I want a remote-controlled humanoid toy robot for our science range, for kids of about eight and up. It should glide and shuffle about on smooth indoor floors, look left and right, show moods with its eyes, make sounds, react to a waved hand and fire three darts, about one a second. The hook is a backpack that makes electricity from salt water: about 50 mL, filled at the sink, and it has to power something the child can see. No water near the electronics, please.

Size: 350 to 420 mm tall, no more than 260 wide and 180 deep when it stands with its arms hanging, and under 1.1 kg with the backpack full. It should do at least 0.15 m/s and play for 25 minutes on one of the 3.7 V lithium cells we already buy, charged from any USB-C lead. The darts have to stay under 0.08 J. It mustn't fall over on an 8 degree slope, whichever way it faces. Each hand should hold a 20 g accessory in any pose. Kids will carry it by the head, force the arms and twist whatever looks as if it turns. None of that may break it.

We'd make 100,000 a year, and it has to leave the factory for 16 dollars or less. You know us: we're a toy moulder with our own assembly lines. Moulds that simply open and shut are cheap for us and sliding cores are not, so keep those rare. We have no ultrasonic welding. The people on the line have one electric screwdriver each and don't want to change bits.

## Design

**Load cases**

- Full robot: about 1 kg, so 10 N. A child may lift all of it by the head, or tip it onto one roller.
- Arm held level with a 20 g toy: 46 g at 60 mm plus 20 g at 112 mm gives 49 mN·m at the shoulder.
- Abuse: 0.5 N·m of twist on the head, 10 N down on the muzzle.
- 25 minutes from 0.7 Ah allows an average of 0.7 / 0.42 = 1.67 A.

**1. It rolls, and the legs only look as if they walk**

A real walker with driven hips, knees and ankles has six powered joints. One bent knee under 10 N, with its axis 27 mm off the load, needs 0.27 N·m all the time. Six such servos at a couple of dollars each would take most of the 16 dollars. So each shoe hides one motor, two driven wheels and a toe roller. Knees are fixed. Hips swing ±10° from the pull of the feet. Both feet together glide, opposed they turn, pulsed in turn they shuffle.

**2. Foot drive**

- A size 130 motor lies across the foot. Three stages, 8:30, 10:40 and 10:40, give 60:1.
- 9,000 rpm free is 150 rpm at the wheel. At 120 rpm a 28 mm tyre runs at 0.176 m/s.
- Stall torque is about 3.7 V × 0.9 A / 942 rad/s = 3.5 mN·m. A fifth of it, times 60 and 73 % efficiency, gives 31 mN·m at that speed. A 5° ramp needs 10 N × sin 5° × 14 mm / 2 = 6 mN·m per foot.
- At stall the last mesh carries 155 mN·m / 10 mm = 15.5 N. On teeth 2.6 wide of module 0.5 that is roughly 40 MPa, which acetal stands for short stalls.
- The same case, motor and gears serve a third time under the neck.

**3. Keeping it upright on loose ankles**

A hidden parallel link, 11 mm behind the hip and ankle axes, keeps each sole level. On a 10° slope, with the centre of mass about 150 mm above the ankles, one link alone would carry 10 N × sin 10° × 150 / 11 = 24 N. It bows 13 mm off its own line to run inside the knee block, which gives 24 × 13 / 14 = 22 MPa in a 2 × 6.5 mm steel section. Acetal would bend some 80 times as far, so the link is stamped S355. A rocker between the hip cranks makes the legs swing in opposition, and rods from the same cranks swing the arms. A heel skid, 2 mm off the floor, lands after 3.6° of backward lean.

**4. Launcher over the right shoulder**

In the forearm it would be too long: from barrel tip to spring seat it is 86 mm, and the forearm is 68. About 56 g more at 80 mm would also add 44 mN·m to a shoulder that slips at about 60. On a bracket from the torso it loads no arm joint.

Three barrels with three springs and latches would be three mechanisms. Here the barrels turn as one cluster, and its rear rim has three ramps that draw back a single hammer.

- Spring: 0.47 N/mm, compressed from 4 to 11 mm, stores 0.5 × 0.47 × (121 − 16) = 25 mJ.
- Ramp: 5.2 N at 11.4 mm radius, up 23° with a friction of 0.2, needs about 40 mN·m. The geared N20 motor is rated 60.
- Three fingers on the cluster click over a toothed hub when a child twists it, at an estimated 120 mN·m.

**5. Head**

A further 10:50 stage makes 300:1, for ±90°. The clutch spring presses with 4.8 N on four 40° ramps at 8.2 mm radius and starts to slip near 50 mN·m, so a held head can't overload the gears. The hollow spindle runs in two bearings about 22 mm apart. When the robot hangs by its head, a cup on the neck gear meets the thrust washer once the spring has given 1.4 mm, so the clutch spring needn't carry the weight alone.

**6. Joints that slip**

Shoulders, elbows, wrists, head nod and launcher tilt share one pivot: an 8 mm journal with an 8 × 1.5 O-ring, twelve rings in all.

**7. What the salt water can do**

One magnesium-carbon stack gives about 1.5 V at 0.1 A, or 0.15 W. The robot may draw 6 W. So the lithium cell drives, and the water cell has the four lamps behind the chest's light ring to itself. A step-up converter at 70 % gives them 0.105 W, about 28 mA at 3.7 V. On a supply shared with the lithium cell they would shine with an empty pack too. The tank is a seamless cup that lifts off two studs for filling. 50 mL stands about 40 mm deep in a 67 mm room. A foam gasket, a silicone plug, a vent membrane and O-rings on the contact pins close it. Its cord hangs in a drip loop before it enters the back.

**8. Materials and processes**

At 100,000 a year the plastic pieces are injection moulded.

- Shells: ABS, 1.6 mm walls (torso 2, launcher bracket 1.9), split in halves that mostly pull straight off their cores. This asks for 0.6 to 2° of draft, and for half bores at the friction pivots.
- Gears, wheels, rollers, cranks and rods: acetal, which runs on steel and, under light loads, on itself.
- Visor, light ring and sensor windows: PC. Tyres: TPE. Darts: PP. Filler plug and socket cap: silicone.
- Axles and contact pins: cold headed. Leg links: stamped and zinc plated. Gasket: die cut.
- One mould each for the gearbox case (3 per robot), wheel, knee half, elbow half and ankle cap (4 each).

**9. Bought parts and wiring**

- Three 130 motors, one N20 gear motor, pouch cell, speaker, microphone, switches, O-rings, pins and 70 screws. All screws are 2.3 mm cross-recess, so one bit does.
- Four boards: main, chest, eyes and charger.
- Two wires run down each leg, five through the neck's 9 mm bore and four inside the launcher bracket. The charger's plugs have 1.5 mm pitch and the motors' 1.25, so they can't be swapped.

**Assembly**

1. Build the gearboxes, press on the wheels, close insteps and shoes.
2. Close the legs round knee blocks, links and wires. Close the arms round their pivots, then fit cranks and rods.
3. Stack collar, washer, spring, gear and clutch on the spindle and stake its end hot. Close neck and head, and set them on their gearbox.
4. Load the pod, close it, close the bracket round it, glue on the covers.
5. Fit light ring, windows and chest board in the torso front, and socket cap, launcher, speaker, cell and main board in the back.
6. Lay rocker, head drive and limbs in the front, plug in the leads, close with six screws from behind.
7. Fill the stack into the tank, screw on the lid, hang the pack and plug it in.

For service, the six torso screws open the body, and the tank's four give access to a spent stack.

**Check against the brief**

- Height: met, 380 mm of 350 to 420, and under 390 with the head tipped back.
- Width: met, about 230 mm of 260. Depth: met, about 155 mm of 180, standing with darts loaded. In full stride the feet take up 180.
- Mass: to be weighed. I aimed at 800 g. The pieces add up to about 910 g dry and 960 g full, over my aim but inside the limit.
- Speed: 0.176 m/s by calculation at 3.7 V, against 0.15, to be tested down to the cell's 3.0 V.
- 25 minutes: to be tested against the 1.67 A average.
- Darts: energy met, since the spring gives at most 0.025 J of the 0.08 allowed. One shot a second is to be tested. The edge of the dart's nose has R 2.1, just over R 2, the least that toy standards allow on a rigid tip. Beside a front core 3.4 wide there would be room for only R 1.6, so the core is 2.2 wide. That makes the dart about 1.2 g instead of 1.1; how it flies is to be tested.
- 8° slope: to be tested. I estimate 10.5° backwards with a full pack, about 14° forwards (50 mm to the toe rollers, centre of mass 197 mm up) and about 14° to the right (51 mm to the line from toe roller to outer tyre, as the launcher shifts the centre of mass some 5 mm). Each 0.1 mm of play at the 11 mm link offset costs half a degree, so wear matters: the play as drawn, about 0.27 mm each way, already takes 1.4°.
- 20 g in the hand: to be tested. 49 mN·m is needed at the shoulder against about 60 of ring friction. The hand is a rigid open grip, so the accessory needs a handle that wedges in it.
- Lifting by the head, forcing and twisting: to be tested. Head, arms and barrels can slip, the head only up to its stops. There 0.5 N·m puts 500 / 12 = 42 N on the clutch's lug, and 10 N on the muzzle puts 10 × 73 / 9 = 81 N on the pod's two stop pins. The fixed knees and the geared wheels can't slip. The strength of all these is to be worked out before release.
- Salt water: the light is met by calculation. Only the pack lights the chest ring, with 28 mA / 4 = 7 mA for each lamp, and an empty pack leaves it dark. How bright it looks in a lit room is to be tested. Keeping water from the electronics is met only in part. The pack's seals are to be tested, and the robot itself is not splash-proof. Speaker grille and charging socket open just below the tank, so a polyester cone on a glued foam gasket closes the one, and a silicone cap the other. The cap is off while the robot charges, so the leaflet must say to lift the pack off first. Before release, emptying a full pack over the back must show that no brine reaches boards or cell.
- USB-C: the socket is there, charging from different leads is to be tested. Leads with USB-C at both ends need 5.1 kΩ pull-downs on the CC pins, not in the model yet. At no more than 0.3 A a charge takes well over two hours.
- One bit, no welding: met. All 70 screws share a recess, and the other joints are pressed, snapped, staked, glued or soldered. Sliding cores: most shells need none, the rest is to be settled with the toolmaker.
- Looking left and right: met, ±90°. Remote, eye moods, sounds and waved hand: board space, speaker and sensor windows are drawn, but circuits and software are still to be designed and tested.
- Cost: not costed, so the 16 dollars stay open until pieces, bought parts and assembly are priced. Unpowered legs, the repeated gearbox, shared moulds and one screw diameter serve it.
- Weak spot: soles clear the floor by 2 mm, so a rug's edge stops it.

design.py (build123d, millimetres) builds the pieces and their assembly, and ends with product, the parts list, where each made piece names the folder of its shop programs. Its other words: bodies: what moves as one, the first standing still; joins: how the copies of a body hold; joints: a tree, each at 0 in the pose drawn; stops: copies that meet at the end of a range; loops: pins that close a linkage; couples: gears, screws, belts and cables; followers: pushed along until they touch; rolls: how it runs on the floor; springs: their two ends; cables: drawn only; order: each copy with the way it comes from, and how far; show: about six seconds of the product at work; along: threaded on before the wire is fixed; beside: lies by the product; bends: pressed aside as the other moves; yearly: how many are made in a year; spec: the ratings, loads, sizes and flows of such a product; drives: what moves each axis; tools: tool points with their payload. Part 1 of 5:

FILE: design.py
"""Remote-controlled humanoid toy robot with a dart launcher and a water-cell backpack."""

import functools
import math
from collections import namedtuple

from build123d import *

# The robot faces -y, and its left is +x. Every moulding is modelled as it lies in its mould, drawn along z; half shells part at z = 0.
# Outlines are corners (x, y, radius); rows are (place, from, to, height, fullness).

# ---------------------------------------------------------------- mouldings and screws
WALL, TORSO_WALL, RIB = 1.6, 2, 1.3
DRAFT, SKIN_DRAFT, SHUT_OFF = 0.6, 2, 3
CORNER_R, ROOT_R = 0.8, 0.5  # inside corners between walls, and the roots of ribs and posts
SCREW, SCREW_L, SCREW_HEAD = 2.3, 8, 4.4
WASHER_SCREW_L, WASHER_HEAD = 6, 6.4
PILOT, PILOT_DEPTH, SCREW_HOLE = 1.9, 11, 2.6
POST, WELL_POST, WELL, SPIGOT, SPIGOT_L, SEAT = 4.7, 7.4, 5, 4.2, 1, 2.6
JOURNAL, RING_CORD, RING_SEAT, RING_ROOM, JOURNAL_L = 8, 1.5, 10.3, 2.2, 3.7  # friction pivot with an O-ring 8 x 1.5
PLAY, SNUG = 0.25, 0.15  # running play, and that of the pivots which keep the robot upright

# ---------------------------------------------------------------- legs: x is the robot's y, y its height, z runs from the leg's seam
LEG_X, STRIDE = 40, 10
HIP, KNEE, ANKLE = (0, 190), (-2, 126), (14, 47)
LINK_OFFSET, LINK_T, HIP_SHAFT, HIP_SHAFT_L = 11, 2, 4, 90  # the parallel link keeps the sole level
LINK_TOP, LINK_FOOT = (HIP[0] + LINK_OFFSET, HIP[1]), (ANKLE[0] + LINK_OFFSET, ANKLE[1])
LINK = [(6.6, 194.4, 4.2), (15.4, 194.4, 4.2), (15.4, 187.6, 4.4), (12.2, 183.5, 4), (8.3, 146, 30), (9.2, 106, 30), (25, 53.6, 4), (29.7, 49.6, 4.7), (29.7, 42.3, 4.5), (20.3, 42.3, 4.5), (20.3, 53, 8),
        (2.2, 103, 30), (2.2, 146, 30), (7.6, 183.5, 4), (6.6, 187.6, 4.4)]
LINK_PIN, LINK_GUIDE, LINK_WAY = 4.4, (9.5, 180), 11.6
LINK_HOLES = [(LINK_TOP, HIP_SHAFT + 0.1), (LINK_FOOT, LINK_PIN + 0.1)]

THIGH = [(-21.5, 136, 2), (-25.5, 172, 150), (-20, 206.5, 19), (20, 206.5, 19), (22, 172, 150), (17, 136, 2)]
THIGH_CROWN = [(-9, 138), (-10, 164), (-6, 177), (6, 177), (8, 164), (6, 138)]
THIGH_OUT, THIGH_IN = ((136, 20), (177, 21.3)), ((136, 17.5), (167, 23.5))
THIGH_STEP, THIGH_STEP_Z, THIGH_STEP_SLOPE = [(-45, 180, 0), (0, 173, 60), (45, 180, 0), (45, 230, 0), (-45, 230, 0)], 6.5, 26
THIGH_SCREWS = [KNEE, (-7, 163), (-12, 185)]
HUB, HUB_END, HUB_ROOT, HIP_KEY, KEY_L = 12, 20.8, 0.4, (11.4, 8.6), 4.5
HIP_WIRE_R = 10
HIP_CAP, HIP_CAP_Z, HIP_CAP_PEGS = [(-12, 168, 8), (12, 168, 8), (11.5, 198.5, 8), (-11.5, 198.5, 8)], 12.5, [(0, 176), (0, 191)]
HIP_CAP_HIGH, HIP_CAP_DOT = ((172, 11.4), (194, 7.4)), ((0, 182), 11)
CHEEK, CHEEK_Z = 25, (13.8, 21.5)
KNEE_D, KNEE_W, KNEE_BAND, KNEE_TAB_Z, KNEE_TAB_W = 29, 13.6, 4.5, (6.5, 8.5), 13
KNEE_PEGS = [(KNEE[0], KNEE[1] + up) for up in (21, -20.5, -30.5)]
KNEE_CAP, ANKLE_CAP, CAP_T, CAP_PEG, GLUE_GAP = 21, 26, 1.5, 4, 0.2

SHIN = [(-29, 127, 11), (-33, 100, 90), (-27, 18, 4), (46, 18, 4), (37, 84, 90), (22, 115, 18)]
SHIN_CROWN = [(-8, 101), (-9, 90), (-3, 22), (31, 22), (21, 78), (10, 99)]
SHIN_HIGH = ((46, 31.2), (100, 22))
SHIN_HEM = [(-45, 53, 0), (-19, 50, 40), (4, 36, 0), (26, 36, 0), (36, 43, 20), (60, 45, 0), (60, 5, 0), (-45, 5, 0)]
SHIN_RIDGE, SHIN_RIDGE_CROWN = [(-34.5, 101, 14), (-30, 44, 2), (-8, 44, 2), (-8, 101, 4)], [(-22, 86), (-20, 46), (-11, 46), (-11, 86)]
SHIN_RIDGE_HIGH = ((50, 17), (90, 11))
CALF_PANEL = [(4, 112, 0), (-1, 80, 40), (6, 60, 0), (60, 60, 0), (60, 125, 0)]
SHIN_DOT, SHIN_DOT_D = (-7, 87), 10
ANKLE_D, ANKLE_Z = 42, 34
SHIN_SCREWS = [(-16, 99), (19, 97)]

SOLE_Z, WELT = 2, (9.3, 12.7)
FOOT = [(-71, 8, 16, 11, 3, 2.3), (-66, 3.5, 29, 23, 3.5, 2.4), (-54, SOLE_Z, 40, 30.5, 4.5, 2.5), (-36, SOLE_Z, 45, 32.5, 5, 2.5), (-5, SOLE_Z, 43, 32.5, 5, 2.7),
        (26, SOLE_Z, 38, 31.5, 5, 3.6), (41, SOLE_Z, 35, 28.5, 4.5, 3.6), (48, 7, 22, 17, 3, 3)]
FOOT_WINDOW = [(-38, 70, 0), (-38, 41, 10), (-22, 31, 30), (-11, 14.5, 3), (25, 14.5, 2), (26, 26, 3), (33, 29.5, 2), (33, 70, 0)]
TONGUE, TONGUE_HIGH = [(-46.5, 38, 1), (-44, 55, 11), (-33.6, 55, 1.5), (-33.4, 38, 1)], 9.5
TOE_MARK = [(-68.5, 18, 0.6), (-65.8, 18, 0.6), (-57.2, 31, 0.8), (-62.5, 31, 0.8)]
HEEL_SKID, HEEL_SKID_HIGH = [(41, SOLE_Z, 1.5), (58.5, SOLE_Z, 1.5), (58.5, 8, 3), (41, 12, 1.5)], 5  # it lands when the robot leans back
FOOT_SCREWS = [(-39, 48.4), (-61.5, 11), (40.5, 27)]
FOOT_PEGS = [(-32, 18), (29, 19)]
WHEEL_WELL, WHEEL_WELL_Z = (11, 39), 24.5
INSTEP_SPAN, INSTEP_HEM, INSTEP_GAP = (-45, 35), 12, 0.25
HUMP, HUMP_HIGH = [(-3, 22, 2), (-1, 60, 13), (32, 60, 13), (32, 22, 2)], 24.5

# ---------------------------------------------------------------- gearbox, 60:1, in each foot and under the neck
MODULE, BACKLASH, SHIFT = 0.5, 0.12, 0.4
MOTOR_TEETH, FIRST_TEETH, PINION_TEETH, WHEEL_TEETH = 8, 30, 10, 40
WHEEL_D, TYRE_T, WHEEL_Z, WHEEL_WEB = 28, 2, (18, 23.5), 1.5
AXLE, AXLE_D, AXLE_L, AXLE_CHAMFER, PRESS = (25, WHEEL_D / 2), 2, 46, 0.3, 0.05
SECOND_AT, FIRST_AT, MOTOR_AT = 165, 180, 180
PIN_L, PIN_Z, PIN_BOSS = 14, 2.8, 4.4
CASE_Z, CASE_TOP, CASE_WALL, CASE_FOOT = 2, 14, 1.5, -14
CASE = [(-18.5, 5.5, 5), (12, 4.8, 12), (19, SOLE_Z, 12), (38, SOLE_Z, 11), (38, 26, 11), (14, 30.5, 20), (-18.5, 29, 5)]
CASE_SCREWS = [(-17, 30), (17, 32)]
COVER_BOSS_Z, COVER_WELL_Z = 17.7, 20
MOTOR_PINION_Z, FIRST_Z, SECOND_Z, LAST_Z = (4.2, 9), (5.2, 7.2, 10.3), (7.7, 10, 13.4), (10.6, 13.2)
MOTOR_D, MOTOR_FLATS, MOTOR_L, MOTOR_CRADLE = 20.1, 15.1, 25, 13
ROLLER, ROLLER_D, ROLLER_W, ROLLER_PIN_L = (-50, 6), 12, 14, 24

# ---------------------------------------------------------------- torso: x across, y its height, z runs from the seam to the front or back
CHEST = [(211.5, -29, 29, 27.5, 2.9), (215, -34.5, 34.5, 32.3, 2.9), (226, -41, 41, 37, 2.8), (241, -46.5, 46.5, 41.5, 2.7), (260, -50.5, 50.5, 44.8, 2.7), (279, -52, 52, 44, 2.7),
         (293, -52, 52, 35.5, 3), (301, -49, 49, 29, 3), (307.5, -37, 37, 21.5, 2.6), (310.5, -22, 22, 11, 2.3)]
BACK_DEPTHS, BACK_FULLNESS = (23.5, 27, 31, 34.5, 36, 36, 32, 28, 21.5, 11), 3.4
WAIST, WAIST_CROWN, WAIST_DEPTHS = (-30.5, 30.5, 200, 218, 3), (-12, 12, 202, 216), (26, 24)
PELVIS = [(13, 169.5, 20), (25, 174.5, 10), (33, 181.5, 5), (33, 206.5, 2)]
PELVIS_CROWN, PELVIS_DEPTHS = [(5, 181), (8, 182), (10, 186), (11, 203.5)], (((178, 26), (200, 29.5)), ((178, 22), (200, 25.5)))
PELVIS_PANEL, PELVIS_EYE, PELVIS_EYE_D = [(15.5, 165, 0), (10, 198, 4)], (21, 193), (11.5, 5)
CHEST_PLATE, PLATE_UP = [(31, 216.5, 3), (44.3, 255.5, 90), (47, 279, 90), (45.8, 293.5, 9)], 0.9
CHEST_CHANNEL = [(45, 285, 0.5), (46.5, 296, 2)]
CHEST_DISC, CHEST_DISC_D, CHEST_LINE = (26.5, 234), 9.5, ((29, 230.5), (31, 223), (28.5, 216))
MIC, MIC_Z, PETAL = (32.3, 277.5), 31, (7, 3.2)
SIDE_DOT, SIDE_DOT_D = 248, 14
SHOULDER_Z, SHOULDER_BOSS_X, SHOULDER_BOSS_D = 283, 58.8, 36
TORSO_SCREWS = [(side * x, y) for x, y in ((42, 295.5), (32.2, 227), (9.5, 179)) for side in (-1, 1)]
HIP_RIB_X, SHOULDER_RIB_X = 24.1, 42.6
SPEAKER, SPEAKER_Z = (0, 227), 22
BATTERY, BATTERY_SIZE, BATTERY_Z = (0, 260), (41.5, 30, 6), 32
COVER_T, CELL_PAD, CELL_ROOM = 1.2, (28, 20, 1.5), 1  # a lid between the pouch and the board's pins, and foam in which the pouch can swell
MAIN_BOARD, MAIN_BOARD_AT, MAIN_BOARD_HOLES, MAIN_BOARD_Z, BOARD_T = (72, 31), (0, 259.5), 31, 21.5, 1.6
MAIN_BOARD_TAB = (-22, 26, 17)  # radio, converter and microphone amplifier
CHARGE_BOARD, CHARGE_BOARD_Y, CHARGE_BOARD_Z, USB_WINDOW = (22, 17), 206, 4.5, (12.6, 6.8)  # the window takes a USB-C plug's grip
USB_Z, CAP_BAND, CAP_STUD = 21.7, (24.4, 25.6), (15, 3, 4)  # the window's inner end; the band of its cap, and the place, hole and bead of the band's stud
LEAD_HOLE, LEAD_PANEL_Z = (-33, 238.5), 29.5
MAIN_PLUGS = {"launcher": (-29, 12), "head": (-19.5, 12), "tank": (-11.5, 12), "eyes": (-2.5, 12), "chest": (10.5, 12), "microphone": (30, 12),
              "right foot": (-30, -12), "left foot": (-23.5, -12), "cell": (-14, -11.2), "charge": (-4, -12), "speaker": (29, -12)}
CHEST_PLUG, EYE_PLUG, CHARGE_PLUG = (0, -30.5), (0, -7), (5.6, -3.2)
PLUG_PITCH, CHARGE_PITCH = 1.25, 1.5  # Molex PicoBlade; the charger's lead has JST ZH plugs, which fit no motor's socket

LIGHT_RING, RING_W = [(5, 223.5, 4.5), (11, 238.5, 8), (25.3, 250, 22), (25.3, 270, 23), (10.2, 284, 23)], 3.2
SHIELD = [(3.6, 231, 3), (7.5, 246.5, 6), (18, 253.5, 12), (18, 269.5, 14), (7.5, 277.5, 16)]
BUTTON, BUTTON_AT, BUTTON_Z = [(0.9, 236.5, 0.7), (4.4, 247.5, 1.5), (2.2, 251, 1)], (0, 242.5), (38.2, 39.2, 46)
BUTTON_FREE, BUTTON_TRAVEL = 0.4, 0.25
SENSORS, WINDOW_Z = [((-11.3, 262), 7), ((0, 262), 9), ((11.3, 262), 7)], 46.5
SLEEVE = (4.8, 3.8, 17.2)  # pressed between board and window round each emitter, so that its light reaches the receiver only from outside
DIFFUSER_Z, CHEST_BOARD_Z, TACT_H = (32, 33.4), 27.8, 4.3
CHEST_SCREWS, SHIELD_PEGS = [(-21, 240), (21, 240)], [(-12, 252.5), (12, 252.5), (0, 273.5)]
CHEST_BOARD = [(13, 226, 3), (25.5, 235, 2), (25.5, 283, 3)]

# ---------------------------------------------------------------- the linkage that sets the legs against each other and swings the arms
CRANK_X, CRANK_T = 20.7, 3
FORK_R, FORK_W, ROCKER_ARM, ROCKER_BALL, ROCKER_Z, ROCKER_PIN = 11, 8.3, 21, 5.5, (9.2, 12.8), (4, 35)
HIP_CRANK_R, HIP_CRANK_AT, ARM_CRANK_R, ARM_CRANK_X = 14, 50, 7.5, 39.3
ROD_T, CRANK_PIN = 2.4, 4.4
TROUGH_Y, TROUGH_X, TROUGH_Z, PADDLE_T, PADDLE_TIP = 203.3, 14.2, 15.9, 4.4, (1.2, 22.2)  # the springs drop in unloaded, and the paddle's wedge presses them apart
CENTRING_SPRING = dict(wire=0.9, outer=5, active_coils=7, free_length=13.3, fitted_length=TROUGH_X - PADDLE_T / 2)

# ---------------------------------------------------------------- arms
SHOULDER = [(59.5, 262, 5), (69, 256.3, 6), (92.5, 262.3, 6), (84, 285, 60), (69.5, 300.5, 16), (59.5, 301.5, 3)]
SHOULDER_CROWN, SHOULDER_HIGH = [(62.5, 268), (68, 263), (79, 266.5), (73, 276), (67, 283), (62.5, 284)], 18.5
SHOULDER_DOT, SHOULDER_DOT_AT, DOT_D = (82, 285.3), 32, 10
SHOULDER_SCREWS = [(71.5, 287.5), (77, 275)]
RIGHT_ARM_RANGE, SHAFT_FLANGE, HEX = (-109, 102.5), 12.8, 5
ELBOW, ARM_SPREAD, ELBOW_RANGE = (82, 241), 14, 70
ELBOW_R, ELBOW_W, ELBOW_NECK, ELBOW_CUFF, ELBOW_HEAD = 9.6, 8, 5, (17, 10), (21.6, 24.2, 12)
ELBOW_FUNNEL = [(5, ELBOW_NECK), (13.2, ELBOW_NECK), (14.2, 6.4), (15.6, 9), (16.5, 9.8), (17.5, 9.8), (17.7, 7)]
ELBOW_SCOOP = [(3.5, 5.5, 5), (9.5, 14, 1), (9.5, 20, 0)]
FOREARM = [(-39, -16, 16.5, 18, 3.4), (-25, -17.8, 18.3, 19.5, 3.2), (-11, -17.3, 17.6, 17, 3), (0, -15.3, 15.8, 13.2, 3), (7, -14.5, 15, 10.5, 3), (12.5, -13.2, 13.8, 5.8, 3)]
FOREARM_PANEL = [(-12, -37, 1), (10, -37, 1), (10.5, -22, 40), (7.5, -10, 3), (-9.5, -10, 3), (-13, -22, 40)]
FOREARM_GUARD, CUFF_BLOCK = [(-25, -37, 0), (14, -37, 0), (14.8, -22, 40), (12, -4, 6), (-25, -5, 0)], (-7.5, 11.5, -52.5, -36.5, 3)
WRIST_Y, CUFF_HIGH = -55, 22
CUFF, CUFF_CROWN = [(-15.5, -55, 4), (16.5, -55, 5), (19.3, -35, 1.5), (-18.2, -35, 1.5)], [(-7, -52), (8, -52), (9, -37), (-8, -37)]
CUFF_DOT, FOREARM_DOTS, FOREARM_SCREWS = (0.5, -44), [(15.9, -2), (18.1, -44)], [(0, -19), (0, -42)]
HAND = [(-10, -0.4, 2.5), (11, -0.4, 6), (14.5, -10, 9), (13, -21, 9), (8, -29, 9), (-11.5, -35.5, 3.2), (-13.8, -28.7, 3.2), (-1, -24, 4), (3, -17.5, 5), (-1, -10.5, 6), (-10, -7, 2.5)]
HAND_W, FINGER_GAP, KNUCKLE = 13.5, 0.9, ((7, -22.5), 8)
PALM, THUMB_JOINT = [(-9, -1.6, 1.5), (10.3, -1.6, 5), (13.1, -10, 1), (1.5, -11, 1), (-0.8, -9.2, 3), (-9, -6.1, 1.5)], ((-13.3, -9.6), 5.2)
FINGERS = [(9, -21, 0), (30, -25, 0), (30, -50, 0), (-11, -50, 0), (-9.5, -32, 0), (4, -26, 0)]
THUMB, THUMB_W = [(-7, -2.5, 1), (-12, -2, 3), (-17, -9, 5), (-15.5, -18, 2.8), (-9.5, -17.5, 2.8), (-10.3, -10.5, 3), (-6, -7.5, 1)], 10.5

# ---------------------------------------------------------------- head and neck
HEAD_SEAM, HEAD_RANGE, NOD, NOD_RANGE = 27, 90, (-4, 343), 15
FACE = [(31.5, 316, 5), (36, 345, 120), (36, 380, 5)]
FACE_CROWN, FACE_HIGH, FACE_BOW = [(28, 319), (32, 345), (32, 366)], ((320, 21.2), (366, 19.7)), 210
VISOR, VISOR_SUNK, VISOR_T = [(27.5, 328.5, 8), (30.3, 350, 100), (30.3, 390, 0)], 0.8, 3.1
CHIN_MARK = (-6, 6, 320, 324.5, 2)
HOOD = [(0, 316, 380, 36, 4.5, 5), (9, 321.5, 379, 35.3, 4, 5), (19, 330, 376.5, 34, 3.5, 5), (29, 338, 373.5, 32.5, 3, 5), (42, 345, 369, 30, 2.5, 5), (66, 346, 360, 25, 1.5, 4), (72, 349, 356, 21, 1, 2.5)]
FACE_SCREWS, FACE_PEGS, CARRIER_SCREWS = [(-22.5, 323.5), (22.5, 323.5)], [(-33, 365), (33, 365)], [(-23, 343), (23, 343)]
EYE_BOARD, EYE_BOARD_AT, EYE_BOARD_Z, EYE_SCREWS = (57, 38), (0, 350), 6.5, [(-25, 357), (25, 357)]
EYE_PITCH, EYE_X, EYE_Y, EYE_DOTS, MASK_Z = 3.6, 11.5, 358, 5, (10, 11.4)
NECK_Z, NECK_D, NECK_FLANGE = 311.1, 30, (35, 315)
NECK, NECK_W, NECK_SCREW, STOP_PIN, STOP_R = [(-13.5, 319, 4), (19, 316.5, 17), (19, 346, 14), (6, 356, 5), (-13.5, 356, 4)], 13, (8, 337), 4, 9.5
COLLAR_D, COLLAR_Z, COLLAR_TAB = 50, (302.5, 308.3, 311), (30, 7, 304.2)
SPINDLE_D, SPINDLE_KEY, SPINDLE_HEAD, SPINDLE_Z = (16, 12.8), (12.4, 11.2), 18, (283.6, 302.2, 313, 315.5)
SPINDLE_BORE = 9  # the five-way plug of the eyes passes it
NECK_MODULE, NECK_TEETH, NECK_GEAR_Z, NECK_ADDENDUM = 0.6, 50, (290.7, 294), 0.9
NECK_PINION_Z = (NECK_GEAR_Z[0] - 0.5, NECK_GEAR_Z[1] + 1.6)  # the gear stays in mesh when the clutch lifts it
NECK_CENTRES = NECK_MODULE * (PINION_TEETH + NECK_TEETH) / 2
DECK_Z, DECK, DECK_RIB_X, NECK_AXLE_L = 264.5, (32, -24.5, 19), 27.6, 48
CABLE_GAP = (24, 14.3)
CLUTCH_R, CLUTCH_Z, CLUTCH_LUG, CLUTCH_DOGS, STAKE = 9.7, 286.7, (2, 14), (7, 2.4), (13.8, 0.8)
CLUTCH_HUB, DECK_RING, DECK_SLOT, SHIM = 17, 20, 4.5, (13, 19, 0.5)  # the spindle's lower bearing, on the deck that also carries the pinion
CLUTCH_SPRING = dict(wire=1, outer=17, active_coils=2, free_length=11.7, fitted_length=SPINDLE_Z[1] - SHIM[2] - NECK_GEAR_Z[1])
CLUTCH_CUP, CLUTCH_LIFT = (20, 17.8), 1.4  # the neck gear's cup round the spring meets the washer when the robot is lifted by its head
SWITCH_BODY, SWITCH_BLADE, SWITCH_HOLE = (7, 4, 4), (16, 0.2, 2.4), 1.6

# ---------------------------------------------------------------- launcher: about its pivot, x runs to the rear
POD_AT, POD_DIP, POD_RANGE = (-77.5, 11, 340), 6, (-20, 6.5)
POD = [(-66, -15.5, 15.5, 15.5, 2), (-59, -16.7, 16.7, 16.7, 2), (-45, -17.2, 17.2, 17.2, 2.1), (-31, -17.2, 17.2, 15.8, 2.4), (-16, -16.8, 16.8, 10, 3.2), (0, -15, 16, 10, 4), (9, -12.5, 13.5, 9.8, 4), (13, -7, 8, 6.5, 3)]
POD_W, POD_SCREW, POD_PEGS = 10, (-11, -10), (-55, -30)
MUZZLE, MUZZLE_D = (-73, -66), (30.5, 28, 25.2)
POD_COVER = [(-70, -17.3, 17.3, 17.6, 2), (-61, -18.8, 18.8, 19.4, 2), (-46, -20.8, 20.8, 21.5, 2.05), (-28, -20.8, 20.8, 22, 2.2), (-8, -17.5, 17.5, 21, 2.5), (6, -15.5, 15.5, 18.8, 2.7), (14, -14, 14, 15, 2.5)]
COVER_VENT = (-42, -31, 12.6, 14.8, 1)
TOP_HEM = [(-76, 15), (-68, 11), (-60, 9.5), (-53, 2), (-45, 2), (-41, 7), (-20, 7), (-10, 13), (20, 13)]
BOTTOM_HEM = [(-76, 15), (-67, 11), (-56, 9), (-50, 4.5), (-41, 8.5), (-35, 3), (-26, 3), (-17, 22), (20, 30)]
DRUM_D, DRUM_Z, DRUM_FLANGE, BARREL_R, BARREL_D, BARREL_BORE = 25, (40, 72, 82), (28.4, 42, 44), 6.9, 9.8, 5.3
DRUM_POCKET = [(2, 4.9, 1.4), (3, 7.4, 2.7), (1.7, 10.2, 2)]
SLIP_HUB, SLIP_Z, SLIP_TEETH, SLIP_LEAD = (7.8, 5.8, 4.6), (31.7, 34), 9, 0.5  # over the teeth, at their roots and at the plain end
SLIP_LIFT = 0.35  # the drum clicks over its hub at 0.12 N m, before the motor's gears strip
SLIP_FINGER, SLIP_FINGER_L = ((6, 1.3), (4, 1)), 7.7  # width and thickness at the root and at the tip
CAM_LIFT, CAM_RISE, CAM_DROP, CAM_RIM = 7, (9, 92), 112, 2.1
DART_GRIP = (6, 0.8, 0.8, 2.4)  # length, thickness, lean and width of a tongue behind each barrel
POD_MOTOR_X, N20 = -30.5, (12, 10, 9, 24)
HAMMER_Y, HAMMER_W, HAMMER_BAR, HAMMER_SEAT = (5.6, 8.5, 12.4), (1.5, 3.5), (16, 32), 4
HAMMER_SPRING = dict(wire=0.45, outer=4.6, active_coils=12, free_length=24, fitted_length=HAMMER_BAR[0] - CAM_LIFT + HAMMER_SEAT)
POD_SWITCH = (-21, -13.2)
DART_L, DART_D, DART_HEAD, DART_CORES = 48.7, 5.6, (8, 11), ((1.8, 16), (2.2, 21))  # the tail's core is small, so that the hammer strikes plastic, and the nose's leaves room for a round edge
BRACKET_FOOT = (-47.5, -32.5, 290.3)  # it stands in a socket in the torso's back, with an eye on the shoulder's screw post
BRACKET = [(BRACKET_FOOT[1], BRACKET_FOOT[2], 2), (BRACKET_FOOT[1], 312.5, 3), (-59, 314.5, 1), (-60, 318, 2.5), (-64, 320.5, 3), (-60.7, 329, 8), (-60.7, 340, 1), (-67.2, 340, 1), (-67.2, 328, 4), (-71.5, 320, 4),
           (-83.5, 320, 4), (-87.8, 328, 4), (-87.8, 340, 1), (-94.3, 340, 1), (-94.3, 326, 6), (-81, 307.5, 5), (-52, 306.5, 4), (BRACKET_FOOT[0], 303, 3), (BRACKET_FOOT[0], BRACKET_FOOT[2], 5)]
BRACKET_WALL, BRACKET_DEPTH, BRACKET_CHEEK, BRACKET_SCREWS = 1.9, 10.8, (24, 16.8), [(POD_AT[0], 313.7), (-37.7, 307.3)]
BRACKET_BRACES = [((-61.5, 311), 35), ((-56, 310.4), -35), ((-50.5, 310), 35)]  # diagonal ribs on both sides of the lead take the pod's twist
BRACKET_EYE, BRACKET_CLAMP, BRACKET_LEAD, SOCKET_TOP = TORSO_SCREWS[0], (-35.3, 293.1), (299, 3.2), 302
MOUTH_LEAN = 4  # at the mouths of the socket and the pod's covers, where a mould's halves shut

# ---------------------------------------------------------------- backpack: a water-activated cell that lifts off; it is filled with 50 mL of salt water
PACK_Y, PACK_Z, PACK_BOXES = 56, (241, 256, 310), [(28.5, 14, 4, 26), (37, 5.5, 3, 28)]  # each box: half width, half depth, radius, half width at the floor
PACK_FLANGE, PACK_SCREWS = (37.6, 14.6, 4.7, 2), [(side * 32.9, way * 9.9) for side in (-1, 1) for way in (-1, 1)]
GASKET_T, GASKET_GAP, GASKET_HOLE = 1.5, 1, 4.5
LID_T, LID_CAP, TURRET = 1.8, (28.5, 12.4, 4, 7.5), (7, 6.5)
PACK_STUDS, PACK_PADS, RAIL_Y, RAIL_LIP, RAIL_END = [(-16, 281), (16, 281)], [(-20, 259), (20, 259)], 37.2, 1.6, 272
CATCH_W, CATCH_T, CATCH_Z, CATCH_BARB = 12, 1.6, 293, 1.1
FILLER_X, FILLER_D, FILLER_NECK, VENT_X, VENT_D = 7, (14, 10), 3.5, 20, (7, 2)
STACK_X, STACK_FOOT, PLATE, FELT, CONTACT_PITCH = -14, 3, (23, 52, 1.5), 5.5, 10  # the pins squeeze the felt by 0.5, which presses the plates on them
CONTACT_D, CONTACT_PRESS, CONTACT_COLLAR, CONTACT_REACH, GLAND = 2, 0.03, (5.4, 0.8), (-23.7, 5), (4.3, 2)
PLUG, PLUG_X, PLUG_SEAT, CORD_D = (19, 8, 6), -15, 5.5, 3

# ---------------------------------------------------------------- speaker, microphone, grommet and cable tie, as sold
GROMMET_HOLE, GROMMET_PANEL, GROMMET_BORE, GROMMET_D, GROMMET_FLANGE = 6, 1.5, 3, 9, 1.5
TIE_BUNDLE, TIE_W, TIE_T, TIE_HEAD = 2.9, 2.5, 1, (5, 4.7, 3.6)
SPEAKER_D = 28  # outside diameter
SPEAKER_H = 5  # depth over all
SPEAKER_RIM = 2  # width of the gasket on the rim
SPEAKER_RIM_H = 0.6  # gasket thickness
SPEAKER_TRAY = 2.6  # basket depth, rim to floor
SPEAKER_FLOOR = 22  # diameter of the basket's floor
SPEAKER_CUP = 13.5  # magnet cup diameter
SPEAKER_VENT = 2.2  # vents in the floor
ELECTRET_MIC_D = 6  # diameter of the can
ELECTRET_MIC_H = 2.7  # height of the can, without terminals and cloth (0.2)
ELECTRET_MIC_FELT = 4.4  # diameter of the dust cloth
ELECTRET_MIC_PORT = 0.8  # sound hole under the cloth
ELECTRET_MIC_PITCH = 2.2  # between the terminals
ELECTRET_MIC_PAD = 1.3  # solder pad
ELECTRET_MIC_PAD_T = 0.2  # how far the solder stands out behind
ELECTRET_MIC_PIN_D = 0.4  # pin diameter (a capsule without pins: within the solder)
ELECTRET_MIC_PIN_L = 0.2  # how far the pins stand out behind (without pins: the solder's height)


# ================================================================ shapes
def polar(r, degrees, about=(0, 0)):
    return about[0] + r * math.cos(math.radians(degrees)), about[1] + r * math.sin(math.radians(degrees))


def lean(height, degrees=DRAFT):
    return abs(height) * math.tan(math.radians(degrees))


def box(x0, x1, y0, y1, r=0):
    return [(x0, y0, r), (x1, y0, r), (x1, y1, r), (x0, y1, r)]


def oblong(wide, deep, r):
    return box(-wide, wide, -deep, deep, r)


def both(half):
    """A symmetric outline from its half at +x."""
    return [*half, *((-x, y, r) for x, y, r in reversed(half) if x)]


def turns(corners):
    """For each corner: its point, the ways in and out, and the angle it turns by, positive where the outline is convex."""
    points = [Vector(c[0], c[1]) for c in corners]
    hand = math.copysign(1, sum(p.cross(q).Z for p, q in zip(points, points[1:] + points[:1])))
    for k, p in enumerate(points):
        into, out = (p - points[k - 1]).normalized(), (points[(k + 1) % len(points)] - p).normalized()
        yield p, into, out, hand * math.atan2(into.cross(out).Z, into.dot(out)), hand


def inset(corners, by):
    moved = []
    for corner, (p, into, out, angle, hand) in zip(corners, turns(corners)):
        p += Vector(0, 0, hand).cross(into + out) * (by / (1 + into.dot(out)))
        r = corner[2] if len(corner) > 2 else 0
        moved.append((p.X, p.Y, r and max(r - math.copysign(1, angle) * by, 0.2)))
    return moved


def shares(corners):
    """The share of the side before and of the side after that each corner's radius takes."""
    sides = [math.dist(c[:2], d[:2]) for c, d in zip(corners, corners[1:] + corners[:1])]
    wants = [c[2] * math.tan(abs(turn[3]) / 2) for c, turn in zip(corners, turns(corners))]
    fits = [min(1, 0.96 * side / (a + b + 1e-9)) for side, a, b in zip(sides, wants, wants[1:] + wants[:1])]
    takes = [want * min(fits[k - 1], fits[k]) for k, want in enumerate(wants)]
    return [(take / sides[k - 1], take / sides[k]) for k, take in enumerate(takes)]


def outline(corners, z=0):
    points, edges, ends = [Vector(c[0], c[1], z) for c in corners], [], []
    for k, (before, after) in enumerate(shares(corners)):
        p = points[k]
        ends.append((p + (points[k - 1] - p) * before, p + (points[(k + 1) % len(points)] - p) * after))
    for k, (start, end) in enumerate(ends):
        if (end - start).length > 1e-6:
            edges.append(Edge.make_tangent_arc(start, points[k] - start, end))
        edges.append(Edge.make_line(end, ends[(k + 1) % len(ends)][0]))
    return Wire(edges)


def taper(first, z0, last, z1):
    return Solid.make_loft([outline(first, z0), outline(last, z1)], ruled=True)


def slab(corners, z0, z1, draft=DRAFT):
    """A prism that has these corners at z0 and narrows toward z1; a negative draft widens it."""
    return taper(corners, z0, inset(corners, lean(z1 - z0, draft)), z1) if draft else Solid.extrude(Face(outline(corners, z0)), (0, 0, z1 - z0))


def peg(at, d, z0, z1, draft=DRAFT):
    """A round pin of diameter d at z0 that narrows toward z1; a negative draft widens it."""
    plane = Plane((at[0], at[1], z0), x_dir=(0.8, 0.6, 0), z_dir=(0, 0, z1 - z0))
    return Solid.make_cone(d / 2, d / 2 - lean(z1 - z0, draft), abs(z1 - z0), plane) if draft else Solid.make_cylinder(d / 2, abs(z1 - z0), plane)


def guide_peg(at, d, z0, z1, lead=0.4):
    """A straight pin with a lead-in at z1."""
    end = z1 - math.copysign(lead, z1 - z0)
    return peg(at, d, z0, end, 0) + peg(at, d, end, z1, 30)


def rim_at(shape, z):
    """The edges that lie level at this height."""
    return shape.edges().filter_by(lambda edge: all(abs((edge @ t).Z - z) < 1e-3 for t in (0, 0.4, 1)))


def rounded(solid, z, r=CORNER_R):
    """A body or a room whose end at this height has a round edge."""
    return solid.fillet(r, rim_at(solid, z))


def roots(builder, above):
    """Where what was last cut from a room meets its roof, above this height."""
    return builder.edges(Select.NEW).filter_by(lambda edge: edge.bounding_box().max.Z > above)


def rod(start, end, d, end_d=None):
    """A cylinder or cone that lies along the parting, its seam turned down."""
    way = Vector(end) - Vector(start)
    plane = Plane(start, x_dir=(0, 0, -1), z_dir=way)
    return Solid.make_cone(d / 2, end_d / 2, way.length, plane) if end_d else Solid.make_cylinder(d / 2, way.length, plane)


def rib(x0, x1, y0, y1, z0, z1=50):
    """A rib that ends at z0 and thickens toward the wall."""
    return slab(box(min(x0, x1), max(x0, x1), min(y0, y1), max(y0, y1)), z0, z1, -DRAFT)


def skinned(sections, closed):
    """A smooth solid over control sections, each a chain of Bezier segments; every third section lies on the skin."""
    faces = [Face.make_bezier_surface([s[j] for s in sections[k:k + 4]]) for k in range(0, len(sections) - 1, 3) for j in range(len(sections[0]))]
    chords = [] if closed else [Edge.make_line(s[-1][-1], s[0][0]) for s in (sections[0], sections[-1])]
    for k, section in enumerate((sections[0], sections[-1])):
        faces.append(Face(Wire([*(Edge.make_bezier(*segment) for segment in section), *chords[k:k + 1]])))
    if not closed:
        rims = [Edge.make_bezier(*(s[end][end] for s in sections[k:k + 4])) for end in (0, -1) for k in range(0, len(sections) - 1, 3)]
        faces.append(Face(Wire([*rims, *chords])))
    return Solid(Shell(faces))


def ring_of(corners, parts, height):
    """The Bezier segments of a rounded outline, at the height that is given for each point."""
    points, segments = [Vector(c[0], c[1], height(c[0], c[1])) for c in corners], []
    for k, (p, (before, after)) in enumerate(zip(points, parts)):
        q = points[(k + 1) % len(points)]
        start, end = p + (points[k - 1] - p) * before, p + (q - p) * after
        segments += [[start, start + (p - start) * 0.6, end + (p - end) * 0.6, end], [end, q + (p - q) * parts[(k + 1) % len(points)][0]]]
    return segments


def pillow(base, crown, high, wall=0.0, full=0.6):
    """A half shell's body: it rises from the outline base and rounds over to the flat crown (an outline, or an inset of the base).
    high: the crown's height, or its heights at two places ((y, z), (y, z)). With wall: the room inside."""
    (y0, z0), (y1, z1) = high if isinstance(high, tuple) else ((0, high), (1, high))
    top = lambda x, y: z0 + (z1 - z0) * (y - y0) / (y1 - y0) - wall
    crown = inset(crown, wall * 0.2) if isinstance(crown, list) else inset(base, max(crown, wall + 0.8))
    base = inset(base, wall)
    parts, waist = shares(base), inset(base, lean(full * max(z0, z1), SKIN_DRAFT))
    edge = [(c[0] + (w[0] - c[0]) * full, c[1] + (w[1] - c[1]) * full) for c, w in zip(crown, waist)]
    levels = (base, lambda x, y: -0.5 * (wall > 0)), (waist, lambda x, y: full * top(x, y)), (edge, top), (crown, top)
    return skinned([ring_of(corners, parts, height) for corners, height in levels], True)


def rates(rows, ends):
    """Steps between rows, and the slopes of curves that pass through them without overshooting; a round end turns inward."""
    steps = [math.hypot(b[0] - a[0], max(abs(v - u) for u, v in zip(a[1:4], b[1:4]))) for a, b in zip(rows, rows[1:])]
    chords = [[(v - u) / h for u, v in zip(a, b)] for a, b, h in zip(rows, rows[1:], steps)]
    middle = [[2 * p * q / (p + q) if p * q > 0 else 0 for p, q in zip(a, b)] for a, b in zip(chords, chords[1:])]
    first, last = ([c[0] * 0.2, *(v * 1.5 for v in c[1:4]), *c[4:]] if is_round else c for c, is_round in zip((chords[0], chords[-1]), ends))
    return steps, [first, *middle, last]


def inner_rows(rows, wall, ends):
    """The rows of the room inside a wall. It runs on past an end that isn't round."""
    moved = []
    for k, (row, rate) in enumerate(zip(rows, rates(rows, ends)[1])):
        grows = [-rate[1] / rate[0], rate[2] / rate[0], rate[3] / rate[0]]
        shift = wall * sum(g / math.hypot(1, g) for g in grows) / 3
        if k in (0, len(rows) - 1):
            shift = (wall if ends[k > 0] else -0.5 * (wall > 0)) * (-1 if k else 1)
        low, high, top = (wall * math.hypot(1, g) - shift * g for g in grows)
        moved.append((row[0] + shift, row[1] + low, row[2] - high, row[3] - top, *row[4:]))
    return moved


def control_rows(rows, wall, ends):
    rows = inner_rows(rows, wall, ends) if wall else rows
    (steps, slopes), net = rates(rows, ends), [rows[0]]
    for a, b, p, q, h in zip(rows, rows[1:], slopes, slopes[1:], steps):
        net += [[v + s * h / 3 for v, s in zip(a, p)], [v - s * h / 3 for v, s in zip(b, q)], b]
    return net


def arch(rows, wall=0.0, along="y", ends=(True, True), crest=None):
    """A half shell's body, lofted through arches (place, from, to, height, fullness): fullness 2 is an ellipse, 5 nearly square.
    A sixth size is the fullness on the far side of the crest. With wall: the room inside."""
    net, sections, floor = control_rows(rows, wall, ends), [], -0.5 * (wall > 0)
    for place, low, high, top, *fullness in net:
        near, far = ((2 ** (-1 / n) - 0.5) / 0.375 for n in (fullness[0], fullness[-1]))
        middle, tilt = (low + high) / 2 if crest is None else crest, lean(1, SKIN_DRAFT) * (1 - 2 * (place - net[0][0]) / (net[-1][0] - net[0][0]))
        spots = [(low, floor), (low + lean(near * top, SKIN_DRAFT), near * top), (middle - near * (middle - low), top), (middle, top),
                 (middle + far * (high - middle), top), (high - lean(far * top, SKIN_DRAFT), far * top), (high, floor)]
        points = [Vector(v, place + tilt * z, z) if along == "y" else Vector(place + tilt * z, v, z) for v, z in spots]
        sections.append([points[:4], points[3:]])
    return skinned(sections, False)


def relief(skin, shapes):
    """What these shapes have inside a skin: a raised panel that follows the surface."""
    return [solid for shape in shapes for solid in (shape & skin).solids()]


# A moulding as its tool sees it: the body that the cavity shapes, the room that the core shapes,
# openings that the core makes, wells that the cavity makes, and studs that stand past the parting.
Form = namedtuple("Form", "body room openings wells studs", defaults=((), (), ()))


def moulding(form):
    with BuildPart() as piece:
        add(form.body)
        add(form.room, mode=Mode.SUBTRACT)
        for cuts in (form.openings, form.wells):
            if cuts:
                add(list(cuts), mode=Mode.SUBTRACT)
        if form.studs:
            add(list(form.studs))
    return piece.part


def other_hand(part):
    return mirror(part, Plane.YZ)


def posts(spots, wells, d=POST, z=0):
    """Screw posts of a shell: wide ones with wells for the heads, or slim ones with pilot holes."""
    return [peg(at, WELL_POST, z, 45, -DRAFT) if wells else peg(at, d, z, 45, -DRAFT) - peg(at, PILOT, z, z + PILOT_DEPTH) for at in spots]


def tie(at, angle, wells):
    """A web from a screw post to the wall beside it."""
    return Pos(*at) * Rot(0, 0, angle) * (rib(2, 9, -2, 2, 0) if wells else rib(1.4, 9, -0.8, 0.8, 0))


def screw_features(spots, wells):
    """Openings, wells and studs of a shell's screws: each slim post's spigot locates in the wide post of the other half."""
    if wells:
        seats = [peg(at, SPIGOT + PLAY, -1, SPIGOT_L, 0) + peg(at, SCREW_HOLE, 0, SEAT, 0) for at in spots]
        return seats, [peg(at, WELL, SEAT, 45, -DRAFT) for at in spots], []
    return [], [], [peg(at, SPIGOT, 0, -SPIGOT_L, 8) - peg(at, PILOT, 0, -2, -8) for at in spots]


def friction_seat(start, way, beyond=0.6):
    """The half bores of a friction pivot, from the face where the journal enters: the O-ring's seat, then the bearing."""
    profile = [(-1.5, 0), (-0.5, RING_SEAT / 2), (RING_ROOM - 0.1, RING_SEAT / 2), (RING_ROOM, (JOURNAL + PLAY) / 2), (JOURNAL_L + beyond, (JOURNAL + PLAY) / 2), (JOURNAL_L + beyond + 0.1, 0)]
    return Plane(start, x_dir=way, z_dir=(0, 0, 1)) * Rot(-90, 0, 0) * Solid.revolve(Face(Wire.make_polygon(profile)), 360, Axis.X)


def gear_outline(teeth, module, shift, addendum):
    """Involute teeth, 20 degrees, one on +x."""
    pitch, pressure = module * teeth / 2, math.radians(20)
    base, root, tip = pitch * math.cos(pressure), pitch + module * (shift - 1.2), pitch + module * (shift + addendum)
    involute = lambda angle: math.tan(angle) - angle
    thick = module * (math.pi / 2 + 2 * shift * math.tan(pressure)) - BACKLASH / 2
    half = lambda r: math.degrees(thick / 2 / pitch + involute(pressure) - involute(math.acos(min(base / r, 1))))
    foot = max(base, root) if base - root > 0.05 else root
    radii = foot, (foot + tip) / 2, tip
    with BuildSketch() as gear:
        with BuildLine():
            for k in range(teeth):
                at = 360 * k / teeth
                for side in (-1, 1):
                    ThreePointArc(*(polar(r, at + side * half(r)) for r in radii))
                    if foot > root:
                        Line(polar(root, at + side * half(foot)), polar(foot, at + side * half(foot)))
                Line(polar(tip, at - half(tip)), polar(tip, at + half(tip)))
                Line(polar(root, at + half(foot)), polar(root, at + 360 / teeth - half(foot)))
        make_face()
    return gear.sketch


def meshing(angle, teeth, mate_teeth, toward):
    """The angle at which a gear meshes with one that stands at angle and sees it in the direction toward."""
    return toward + 180 - (angle - toward) * teeth / mate_teeth + 180 / mate_teeth


def drum(profile, at, angle=0, turn=180):
    """The upper half of a turned shape whose axis lies in the parting: profile is (along, radius), from at in the direction angle."""
    face = Face(Wire.make_polygon([(profile[0][0], 0), *profile, (profile[-1][0], 0)]))
    return Pos(*at) * Rot(0, 0, angle) * Rot(0 if turn == 180 else -90, 0, 0) * Solid.revolve(face, turn, Axis.X)


def side_dot(at, angle, d, proud=1.0):
    """A round stud on a side wall, split by the seam."""
    return drum([(-2.5, d / 2 + 0.8), (proud - 0.4, d / 2 + 0.4), (proud, d / 2 - 0.3), (proud + 0.15, 0.5)], at, angle)


def notch(x0, x1, y0, y1, depth, r=0, draft=DRAFT):
    """A notch that the core makes in a rib or wall."""
    return slab(inset(box(min(x0, x1), max(x0, x1), min(y0, y1), max(y0, y1), r), -lean(depth + 1, draft) / 2), -1, depth, draft)


def tube(at, outer, inner, z0, z1, draft=DRAFT):
    """A tube that ends at z0 and thickens toward z1."""
    return peg(at, outer, z0, z1, -draft) - peg(at, inner, z0, z1, draft if inner > 3 else 0)


def stripe(points, width, z0, z1):
    """A drafted bead along a few points."""
    with BuildPart() as bead:
        with BuildSketch(Plane.XY.offset(z0)):
            SlotArc(Edge.make_three_point_arc(*points), width)
        extrude(amount=z1 - z0, taper=DRAFT)
    return bead.part


def journal(at, z0, z1):
    return peg(at, JOURNAL + lean(z1 - z0), z0, z1)


def flipped(point, side):
    return side * point[0], *point[1:]


# ================================================================ feet
SECOND = polar(MODULE * (PINION_TEETH + WHEEL_TEETH) / 2, SECOND_AT, AXLE)
FIRST = polar(MODULE * (PINION_TEETH + WHEEL_TEETH) / 2, FIRST_AT, SECOND)
MOTOR = polar(MODULE * (MOTOR_TEETH + FIRST_TEETH) / 2, MOTOR_AT, FIRST)


@functools.cache
def foot_skin(wall=0.0):
    return arch(FOOT, wall, "x", crest=WELT[1] - 1.5)

@functools.cache
def foot_form(inner):
    seats, wells, spigots = screw_features(FOOT_SCREWS, inner)
    with BuildPart() as body:
        add(foot_skin())
        add(relief(foot_skin(-0.8), [slab(box(-90, 60, *WELT), -1, 40)]))  # welt round the sole
        add(relief(foot_skin(-0.6), [slab(TOE_MARK, 3, 30)]))  # mark on the toe cap
        add([pillow(TONGUE, 2.5, TONGUE_HIGH), rounded(slab(HEEL_SKID, 0, HEEL_SKID_HIGH, SKIN_DRAFT), HEEL_SKID_HIGH)])
    with BuildPart() as room:
        add(foot_skin(WALL))
        add(slab(inset(TONGUE, WALL), -0.5, TONGUE_HIGH - 2.2, 3) - rib(-50, -25, 46.5 if inner else 60, 65, -1))
        add(slab([(*at, max(r, CORNER_R)) for *at, r in inset(HEEL_SKID, WALL)], -0.5, HEEL_SKID_HIGH - WALL, SKIN_DRAFT))
        add([*posts(FOOT_SCREWS, inner), tie(FOOT_SCREWS[2], 35, inner)], mode=Mode.SUBTRACT)
        add(peg(ROLLER, 4.6, ROLLER_W / 2 + PLAY, 40, -DRAFT) - peg(ROLLER, AXLE_D + 0.05, ROLLER_PIN_L / 2 + PLAY, 0, -DRAFT), mode=Mode.SUBTRACT)
        add([peg(at, 3, z, 40, -DRAFT) for at, z in zip(FOOT_PEGS, (27.5, 26))], mode=Mode.SUBTRACT)  # pegs into the instep
    window = slab(inset(FOOT_WINDOW, -0.9), -1, 40, SHUT_OFF) - slab(box(TONGUE[0][0], TONGUE[3][0] + 0.6, 45.8, 72), -2, 41, -SHUT_OFF)
    sole = [slab(box(*WHEEL_WELL, -3, 9, 2), -1, WHEEL_WELL_Z, SHUT_OFF), slab(box(ROLLER[0] - 6.3, ROLLER[0] + 6.3, -3, 4.8, 0), -1, ROLLER_W / 2 + PLAY, SHUT_OFF)]
    return Form(body.part, room.part, [*seats, window, *sole], wells, spigots)


@functools.cache
def instep_form(wells):
    """The black saddle in the shoe: it holds the gearbox, and carries the ankle's eye and the link's pin."""
    outer = WALL + INSTEP_GAP
    with BuildPart() as body:
        add(foot_skin(outer))
        add(slab(box(*INSTEP_SPAN, INSTEP_HEM, 70), 0, 40), mode=Mode.INTERSECT)
        add(pillow(HUMP, 3, HUMP_HIGH))
    with BuildPart() as room:
        add(foot_skin(outer + WALL))
        add(pillow(inset(HUMP, -0.01), 3, HUMP_HIGH, WALL))
        add(peg(ANKLE, 12, 17, 40, -DRAFT), mode=Mode.SUBTRACT)  # ankle eye
        add(posts([LINK_FOOT], wells, 5.4, LINK_T / 2 + PLAY), mode=Mode.SUBTRACT)
        if wells:
            add([peg(at, 7, COVER_WELL_Z, 40, -DRAFT) + peg(at, WELL - 0.2, COVER_WELL_Z - 1.5, COVER_WELL_Z, -5) - peg(at, 2.6, COVER_WELL_Z - 2, 40) for at in CASE_SCREWS], mode=Mode.SUBTRACT)
        else:
            add([peg(at, 4.4, -CASE_FOOT, 40, -DRAFT) + peg(at, 2.85, -CASE_FOOT - 3, -CASE_FOOT, -1) for at in CASE_SCREWS], mode=Mode.SUBTRACT)
            add(rib(MOTOR[0] - 6, MOTOR[0] + 6, MOTOR[1] - 0.8, MOTOR[1] + 0.8, MOTOR_L + 1.6 - CASE_Z), mode=Mode.SUBTRACT)  # stop behind the motor
    mouth = slab(box(ANKLE[0] - 8, LINK_FOOT[0] + 8, 53, 70, 1), -1, 6, 3)
    holes = [peg(ANKLE, WELL_POST + 0.5, 16, 40, -DRAFT), *(peg(at, 3, 20, 40, -DRAFT) for at in FOOT_PEGS)]
    z = LINK_T / 2 + PLAY
    if wells:
        return Form(body.part, room.part, [mouth, peg(LINK_FOOT, SCREW_HOLE, 0, z + WALL, 0)], [*holes, peg(LINK_FOOT, WELL, z + WALL, 40, -DRAFT)])
    return Form(body.part, room.part, [mouth], holes, [peg(LINK_FOOT, LINK_PIN, z, -z) - peg(LINK_FOOT, PILOT, z, -5, -DRAFT)])


def motor_outline(play):
    with BuildSketch() as can:
        Circle(MOTOR_D / 2 + play)
        Rectangle(MOTOR_FLATS + 2 * play, 2 * MOTOR_D, mode=Mode.INTERSECT)
    return can.sketch


def make_gearbox_case():
    floor = CASE_Z + CASE_WALL
    with BuildPart() as pocket:  # the motor's can has a round edge, which clears the pocket's
        with BuildSketch(Plane.XY.offset(CASE_Z - MOTOR_CRADLE)):
            with Locations(MOTOR):
                add(motor_outline(0.11))
        extrude(amount=MOTOR_CRADLE, taper=DRAFT)
        fillet(rim_at(pocket, CASE_Z), CORNER_R)
    with BuildPart() as case:
        add(slab(inset(CASE, -3), CASE_TOP, CASE_Z))
        with BuildSketch(Plane.XY.offset(CASE_Z)):  # the motor's cradle
            with Locations(MOTOR):
                add(motor_outline(1.45))
        extrude(amount=-MOTOR_CRADLE, taper=DRAFT)
        add(peg(AXLE, 6.2, CASE_Z, -COVER_BOSS_Z))
        fillet(case.faces().filter_by_position(Axis.Z, CASE_Z, CASE_Z).face().inner_wires().edges(), CORNER_R)
        add(slab(CASE, CASE_TOP, -COVER_BOSS_Z - 1), mode=Mode.INTERSECT)
        add([peg(at, 6, CASE_TOP, CASE_FOOT) for at in CASE_SCREWS])
        add(rounded(slab(inset(CASE, RIB), CASE_TOP, floor), floor) - [peg(at, 5.4, CASE_TOP + 1, floor - 1, -DRAFT) for at in CASE_SCREWS], mode=Mode.SUBTRACT)
        add(pocket.part, mode=Mode.SUBTRACT)
        add([peg(FIRST, PIN_BOSS, floor, FIRST_Z[0] - 0.2), peg(SECOND, PIN_BOSS, floor, SECOND_Z[0] - 0.2)])
        fillet(rim_at(case, floor).filter_by(lambda edge: edge.is_closed), ROOT_R)
        add([peg(at, AXLE_D + 0.05, PIN_Z, CASE_TOP, 0) for at in (FIRST, SECOND)], mode=Mode.SUBTRACT)
        add([peg(MOTOR, 6.2, CASE_Z, floor, 0), peg(AXLE, 3.6, floor, 4 - COVER_BOSS_Z), peg(AXLE, AXLE_D + 0.15, 0, -COVER_BOSS_Z, 0)], mode=Mode.SUBTRACT)
        add([cut for at in CASE_SCREWS for cut in (peg(at, PILOT, CASE_TOP, CASE_TOP - 9), peg(at, 3.05, CASE_FOOT, CASE_Z + 1))], mode=Mode.SUBTRACT)
    return case.part


def gearbox_lid(corners):
    """A plate over the gears, with the seats of their pins and a lip that locates it in the case."""
    top = CASE_TOP + CASE_WALL
    with BuildPart() as lid:
        add(slab(corners, CASE_TOP, top, 1))
        add([peg(at, WELL_POST, CASE_TOP, top, 1) for at in CASE_SCREWS])
        add([peg(at, PIN_BOSS + 0.6, top, COVER_BOSS_Z) for at in (FIRST, SECOND, AXLE)])
        add([peg(FIRST, PIN_BOSS, CASE_TOP, FIRST_Z[2] + 0.2), peg(SECOND, PIN_BOSS, CASE_TOP, SECOND_Z[2] + 0.2)])
        with BuildSketch(Plane.XY.offset(CASE_TOP)):
            add(Face(outline(inset(CASE, RIB + 0.1))))
            add(Face(outline(inset(CASE, RIB + 1.2))), mode=Mode.SUBTRACT)
            with Locations(*CASE_SCREWS):
                Circle(4, mode=Mode.SUBTRACT)
        extrude(amount=-0.6)
        add([peg(at, AXLE_D + 0.05, FIRST_Z[2], PIN_Z + PIN_L + 0.1, 0) for at in (FIRST, SECOND)], mode=Mode.SUBTRACT)
        add([peg(AXLE, AXLE_D + 0.15, CASE_TOP, COVER_BOSS_Z, 0), *(peg(at, SCREW_HOLE, CASE_TOP, top, 0) for at in CASE_SCREWS)], mode=Mode.SUBTRACT)
    return lid.part


def make_gearbox_cover():
    top = CASE_TOP + CASE_WALL
    with BuildPart() as cover:
        add(gearbox_lid(CASE))
        add([peg(at, WELL_POST - 0.2, top, COVER_WELL_Z) - peg(at, WELL, top, COVER_WELL_Z, -DRAFT) for at in CASE_SCREWS])  # sockets for the instep's pegs
    return cover.part


def spur(teeth, shift, z0, z1, module=MODULE, addendum=None):
    return Solid.extrude(gear_outline(teeth, module, shift, addendum or (0.8 if shift > 0 else 1)).face().moved(Pos(0, 0, z0)), (0, 0, z1 - z0))


def make_motor_pinion():
    with BuildPart() as pinion:
        add(spur(MOTOR_TEETH, SHIFT, *MOTOR_PINION_Z))
        Hole((AXLE_D - PRESS) / 2, MOTOR_PINION_Z[1])
    return pinion.part


def cluster_gear(teeth, levels):
    with BuildPart() as gear:
        add(spur(teeth, -SHIFT, *levels[:2]))
        add(spur(PINION_TEETH, SHIFT, *levels[1:]))
        Hole(AXLE_D / 2 + 0.06)
    return gear.part


def make_first_gear():
    return cluster_gear(FIRST_TEETH, FIRST_Z)


def make_second_gear():
    return cluster_gear(WHEEL_TEETH, SECOND_Z)


def make_axle_gear():
    with BuildPart() as gear:
        add(spur(WHEEL_TEETH, -SHIFT, *LAST_Z))
        add(peg((0, 0), 6, LAST_Z[1], CASE_TOP - 0.3, 0))
        Hole((AXLE_D - PRESS) / 2)
    return gear.part


def knurled_shaft(length):
    with BuildPart() as shaft:
        Cylinder(AXLE_D / 2, length, align=(Align.CENTER, Align.CENTER, Align.MIN))
        chamfer(shaft.edges().filter_by(GeomType.CIRCLE), AXLE_CHAMFER)
    return shaft.part


def make_axle():
    return knurled_shaft(AXLE_L)


def make_wheel():
    width, rim = WHEEL_Z[1] - WHEEL_Z[0], WHEEL_D / 2 - TYRE_T
    with BuildPart() as wheel:
        with BuildSketch(Plane.XZ) as section:
            Polygon((0, 0), (rim + 0.8, 0), (rim + 0.8, 1), (rim, 1), (rim - 0.05, width), (rim - 1.3, width), (rim - 1.4, WHEEL_WEB), (2.6, WHEEL_WEB), (2.5, width), (0, width), align=None)
            fillet(section.vertices().filter_by_position(Axis.Y, WHEEL_WEB, WHEEL_WEB), CORNER_R)
        revolve(axis=Axis.Z)
        Hole((AXLE_D - PRESS) / 2)
    return wheel.part


def make_tyre():
    width = WHEEL_Z[1] - WHEEL_Z[0] - 1
    with BuildPart() as tyre:
        add(peg((0, 0), WHEEL_D, 0, width))
        fillet(tyre.edges().group_by(Axis.Z)[-1], 0.8)
        add(peg((0, 0), WHEEL_D - 2 * TYRE_T - 0.8, 0, width), mode=Mode.SUBTRACT)
    return tyre.part


def make_roller():
    with BuildPart() as roller:
        for side in (-1, 1):
            add(peg((0, 0), ROLLER_D, 0, side * ROLLER_W / 2, 1))
            add(peg((0, 0), ROLLER_D - 3.6, side, side * ROLLER_W / 2, -1) - peg((0, 0), 5, side, side * ROLLER_W / 2, 1), mode=Mode.SUBTRACT)
            add(peg((0, 0), AXLE_D + 0.12, 0, side * ROLLER_W / 2, -DRAFT), mode=Mode.SUBTRACT)
    return roller.part


# ================================================================ legs
def knee_pegs(spots):
    """Hollow pegs that stand in the knee block's tabs."""
    return [peg(at, 6, KNEE_TAB_Z[0] - 1, 40, -DRAFT) - peg(at, 3.4, 0, 40) for at in spots]


@functools.cache
def shin_skin(wall=0.0):
    return pillow(SHIN, SHIN_CROWN, SHIN_HIGH, wall, 0.58)


@functools.cache
def shin_form(inner):
    seats, wells, spigots = screw_features([*SHIN_SCREWS, ANKLE], inner)
    with BuildPart() as body:
        add(shin_skin())
        add(pillow(SHIN_RIDGE, SHIN_RIDGE_CROWN, SHIN_RIDGE_HIGH, full=0.5))
        add(relief(shin_skin(-0.7), [slab(CALF_PANEL, -1, 40, 2)]))
        add(relief(shin_skin(-1.3), [peg(SHIN_DOT, SHIN_DOT_D + 2, 15, 40, 5)]))
        add(slab(SHIN_HEM, -1, 40, -1), mode=Mode.SUBTRACT)
        with BuildPart() as boss:
            add(peg(ANKLE, ANKLE_D + 1.5, 0, ANKLE_Z, 1.5))
            fillet(boss.edges().group_by(Axis.Z)[-1], 3)
    with BuildPart() as room:
        add(shin_skin(WALL))
        add(peg(ANKLE, ANKLE_D - 4.5, 20, ANKLE_Z - CAP_T - RIB, 2))
        add([*posts(SHIN_SCREWS, inner), *posts([ANKLE], inner, WELL_POST), *knee_pegs(KNEE_PEGS[1:])], mode=Mode.SUBTRACT)
        add(peg(ANKLE, 12, HUMP_HIGH + PLAY, 40, -DRAFT), mode=Mode.SUBTRACT)  # thrust collar for the instep
    knee = [peg(KNEE, KNEE_D + 1.6, -1, CHEEK_Z[0] - 0.1), peg(KNEE, CHEEK + 1, 0, 40),
            slab(box(KNEE[0] - KNEE_TAB_W / 2 - 0.5, KNEE[0] + LINK_WAY + 0.5, KNEE[1] - 17.5, KNEE[1]), -1, KNEE_TAB_Z[1] + 0.3)]
    cap = [peg(ANKLE, ANKLE_CAP + 0.3, ANKLE_Z - CAP_T, 40, -3)] + ([] if inner else [peg(ANKLE, cap_socket(), ANKLE_Z - CAP_T, PILOT_DEPTH + WALL)])
    return Form(body.part, room.part, [*seats, *knee], [*wells, *cap], spigots)


def cap_socket():
    """The mouth of the ankle screw's well, which takes the cap's peg."""
    return WELL + 2 * lean(ANKLE_Z - CAP_T - SEAT)


@functools.cache
def thigh_skin(inner, wall=0.0):
    return pillow(THIGH, THIGH_CROWN, THIGH_IN if inner else THIGH_OUT, wall, 0.62)
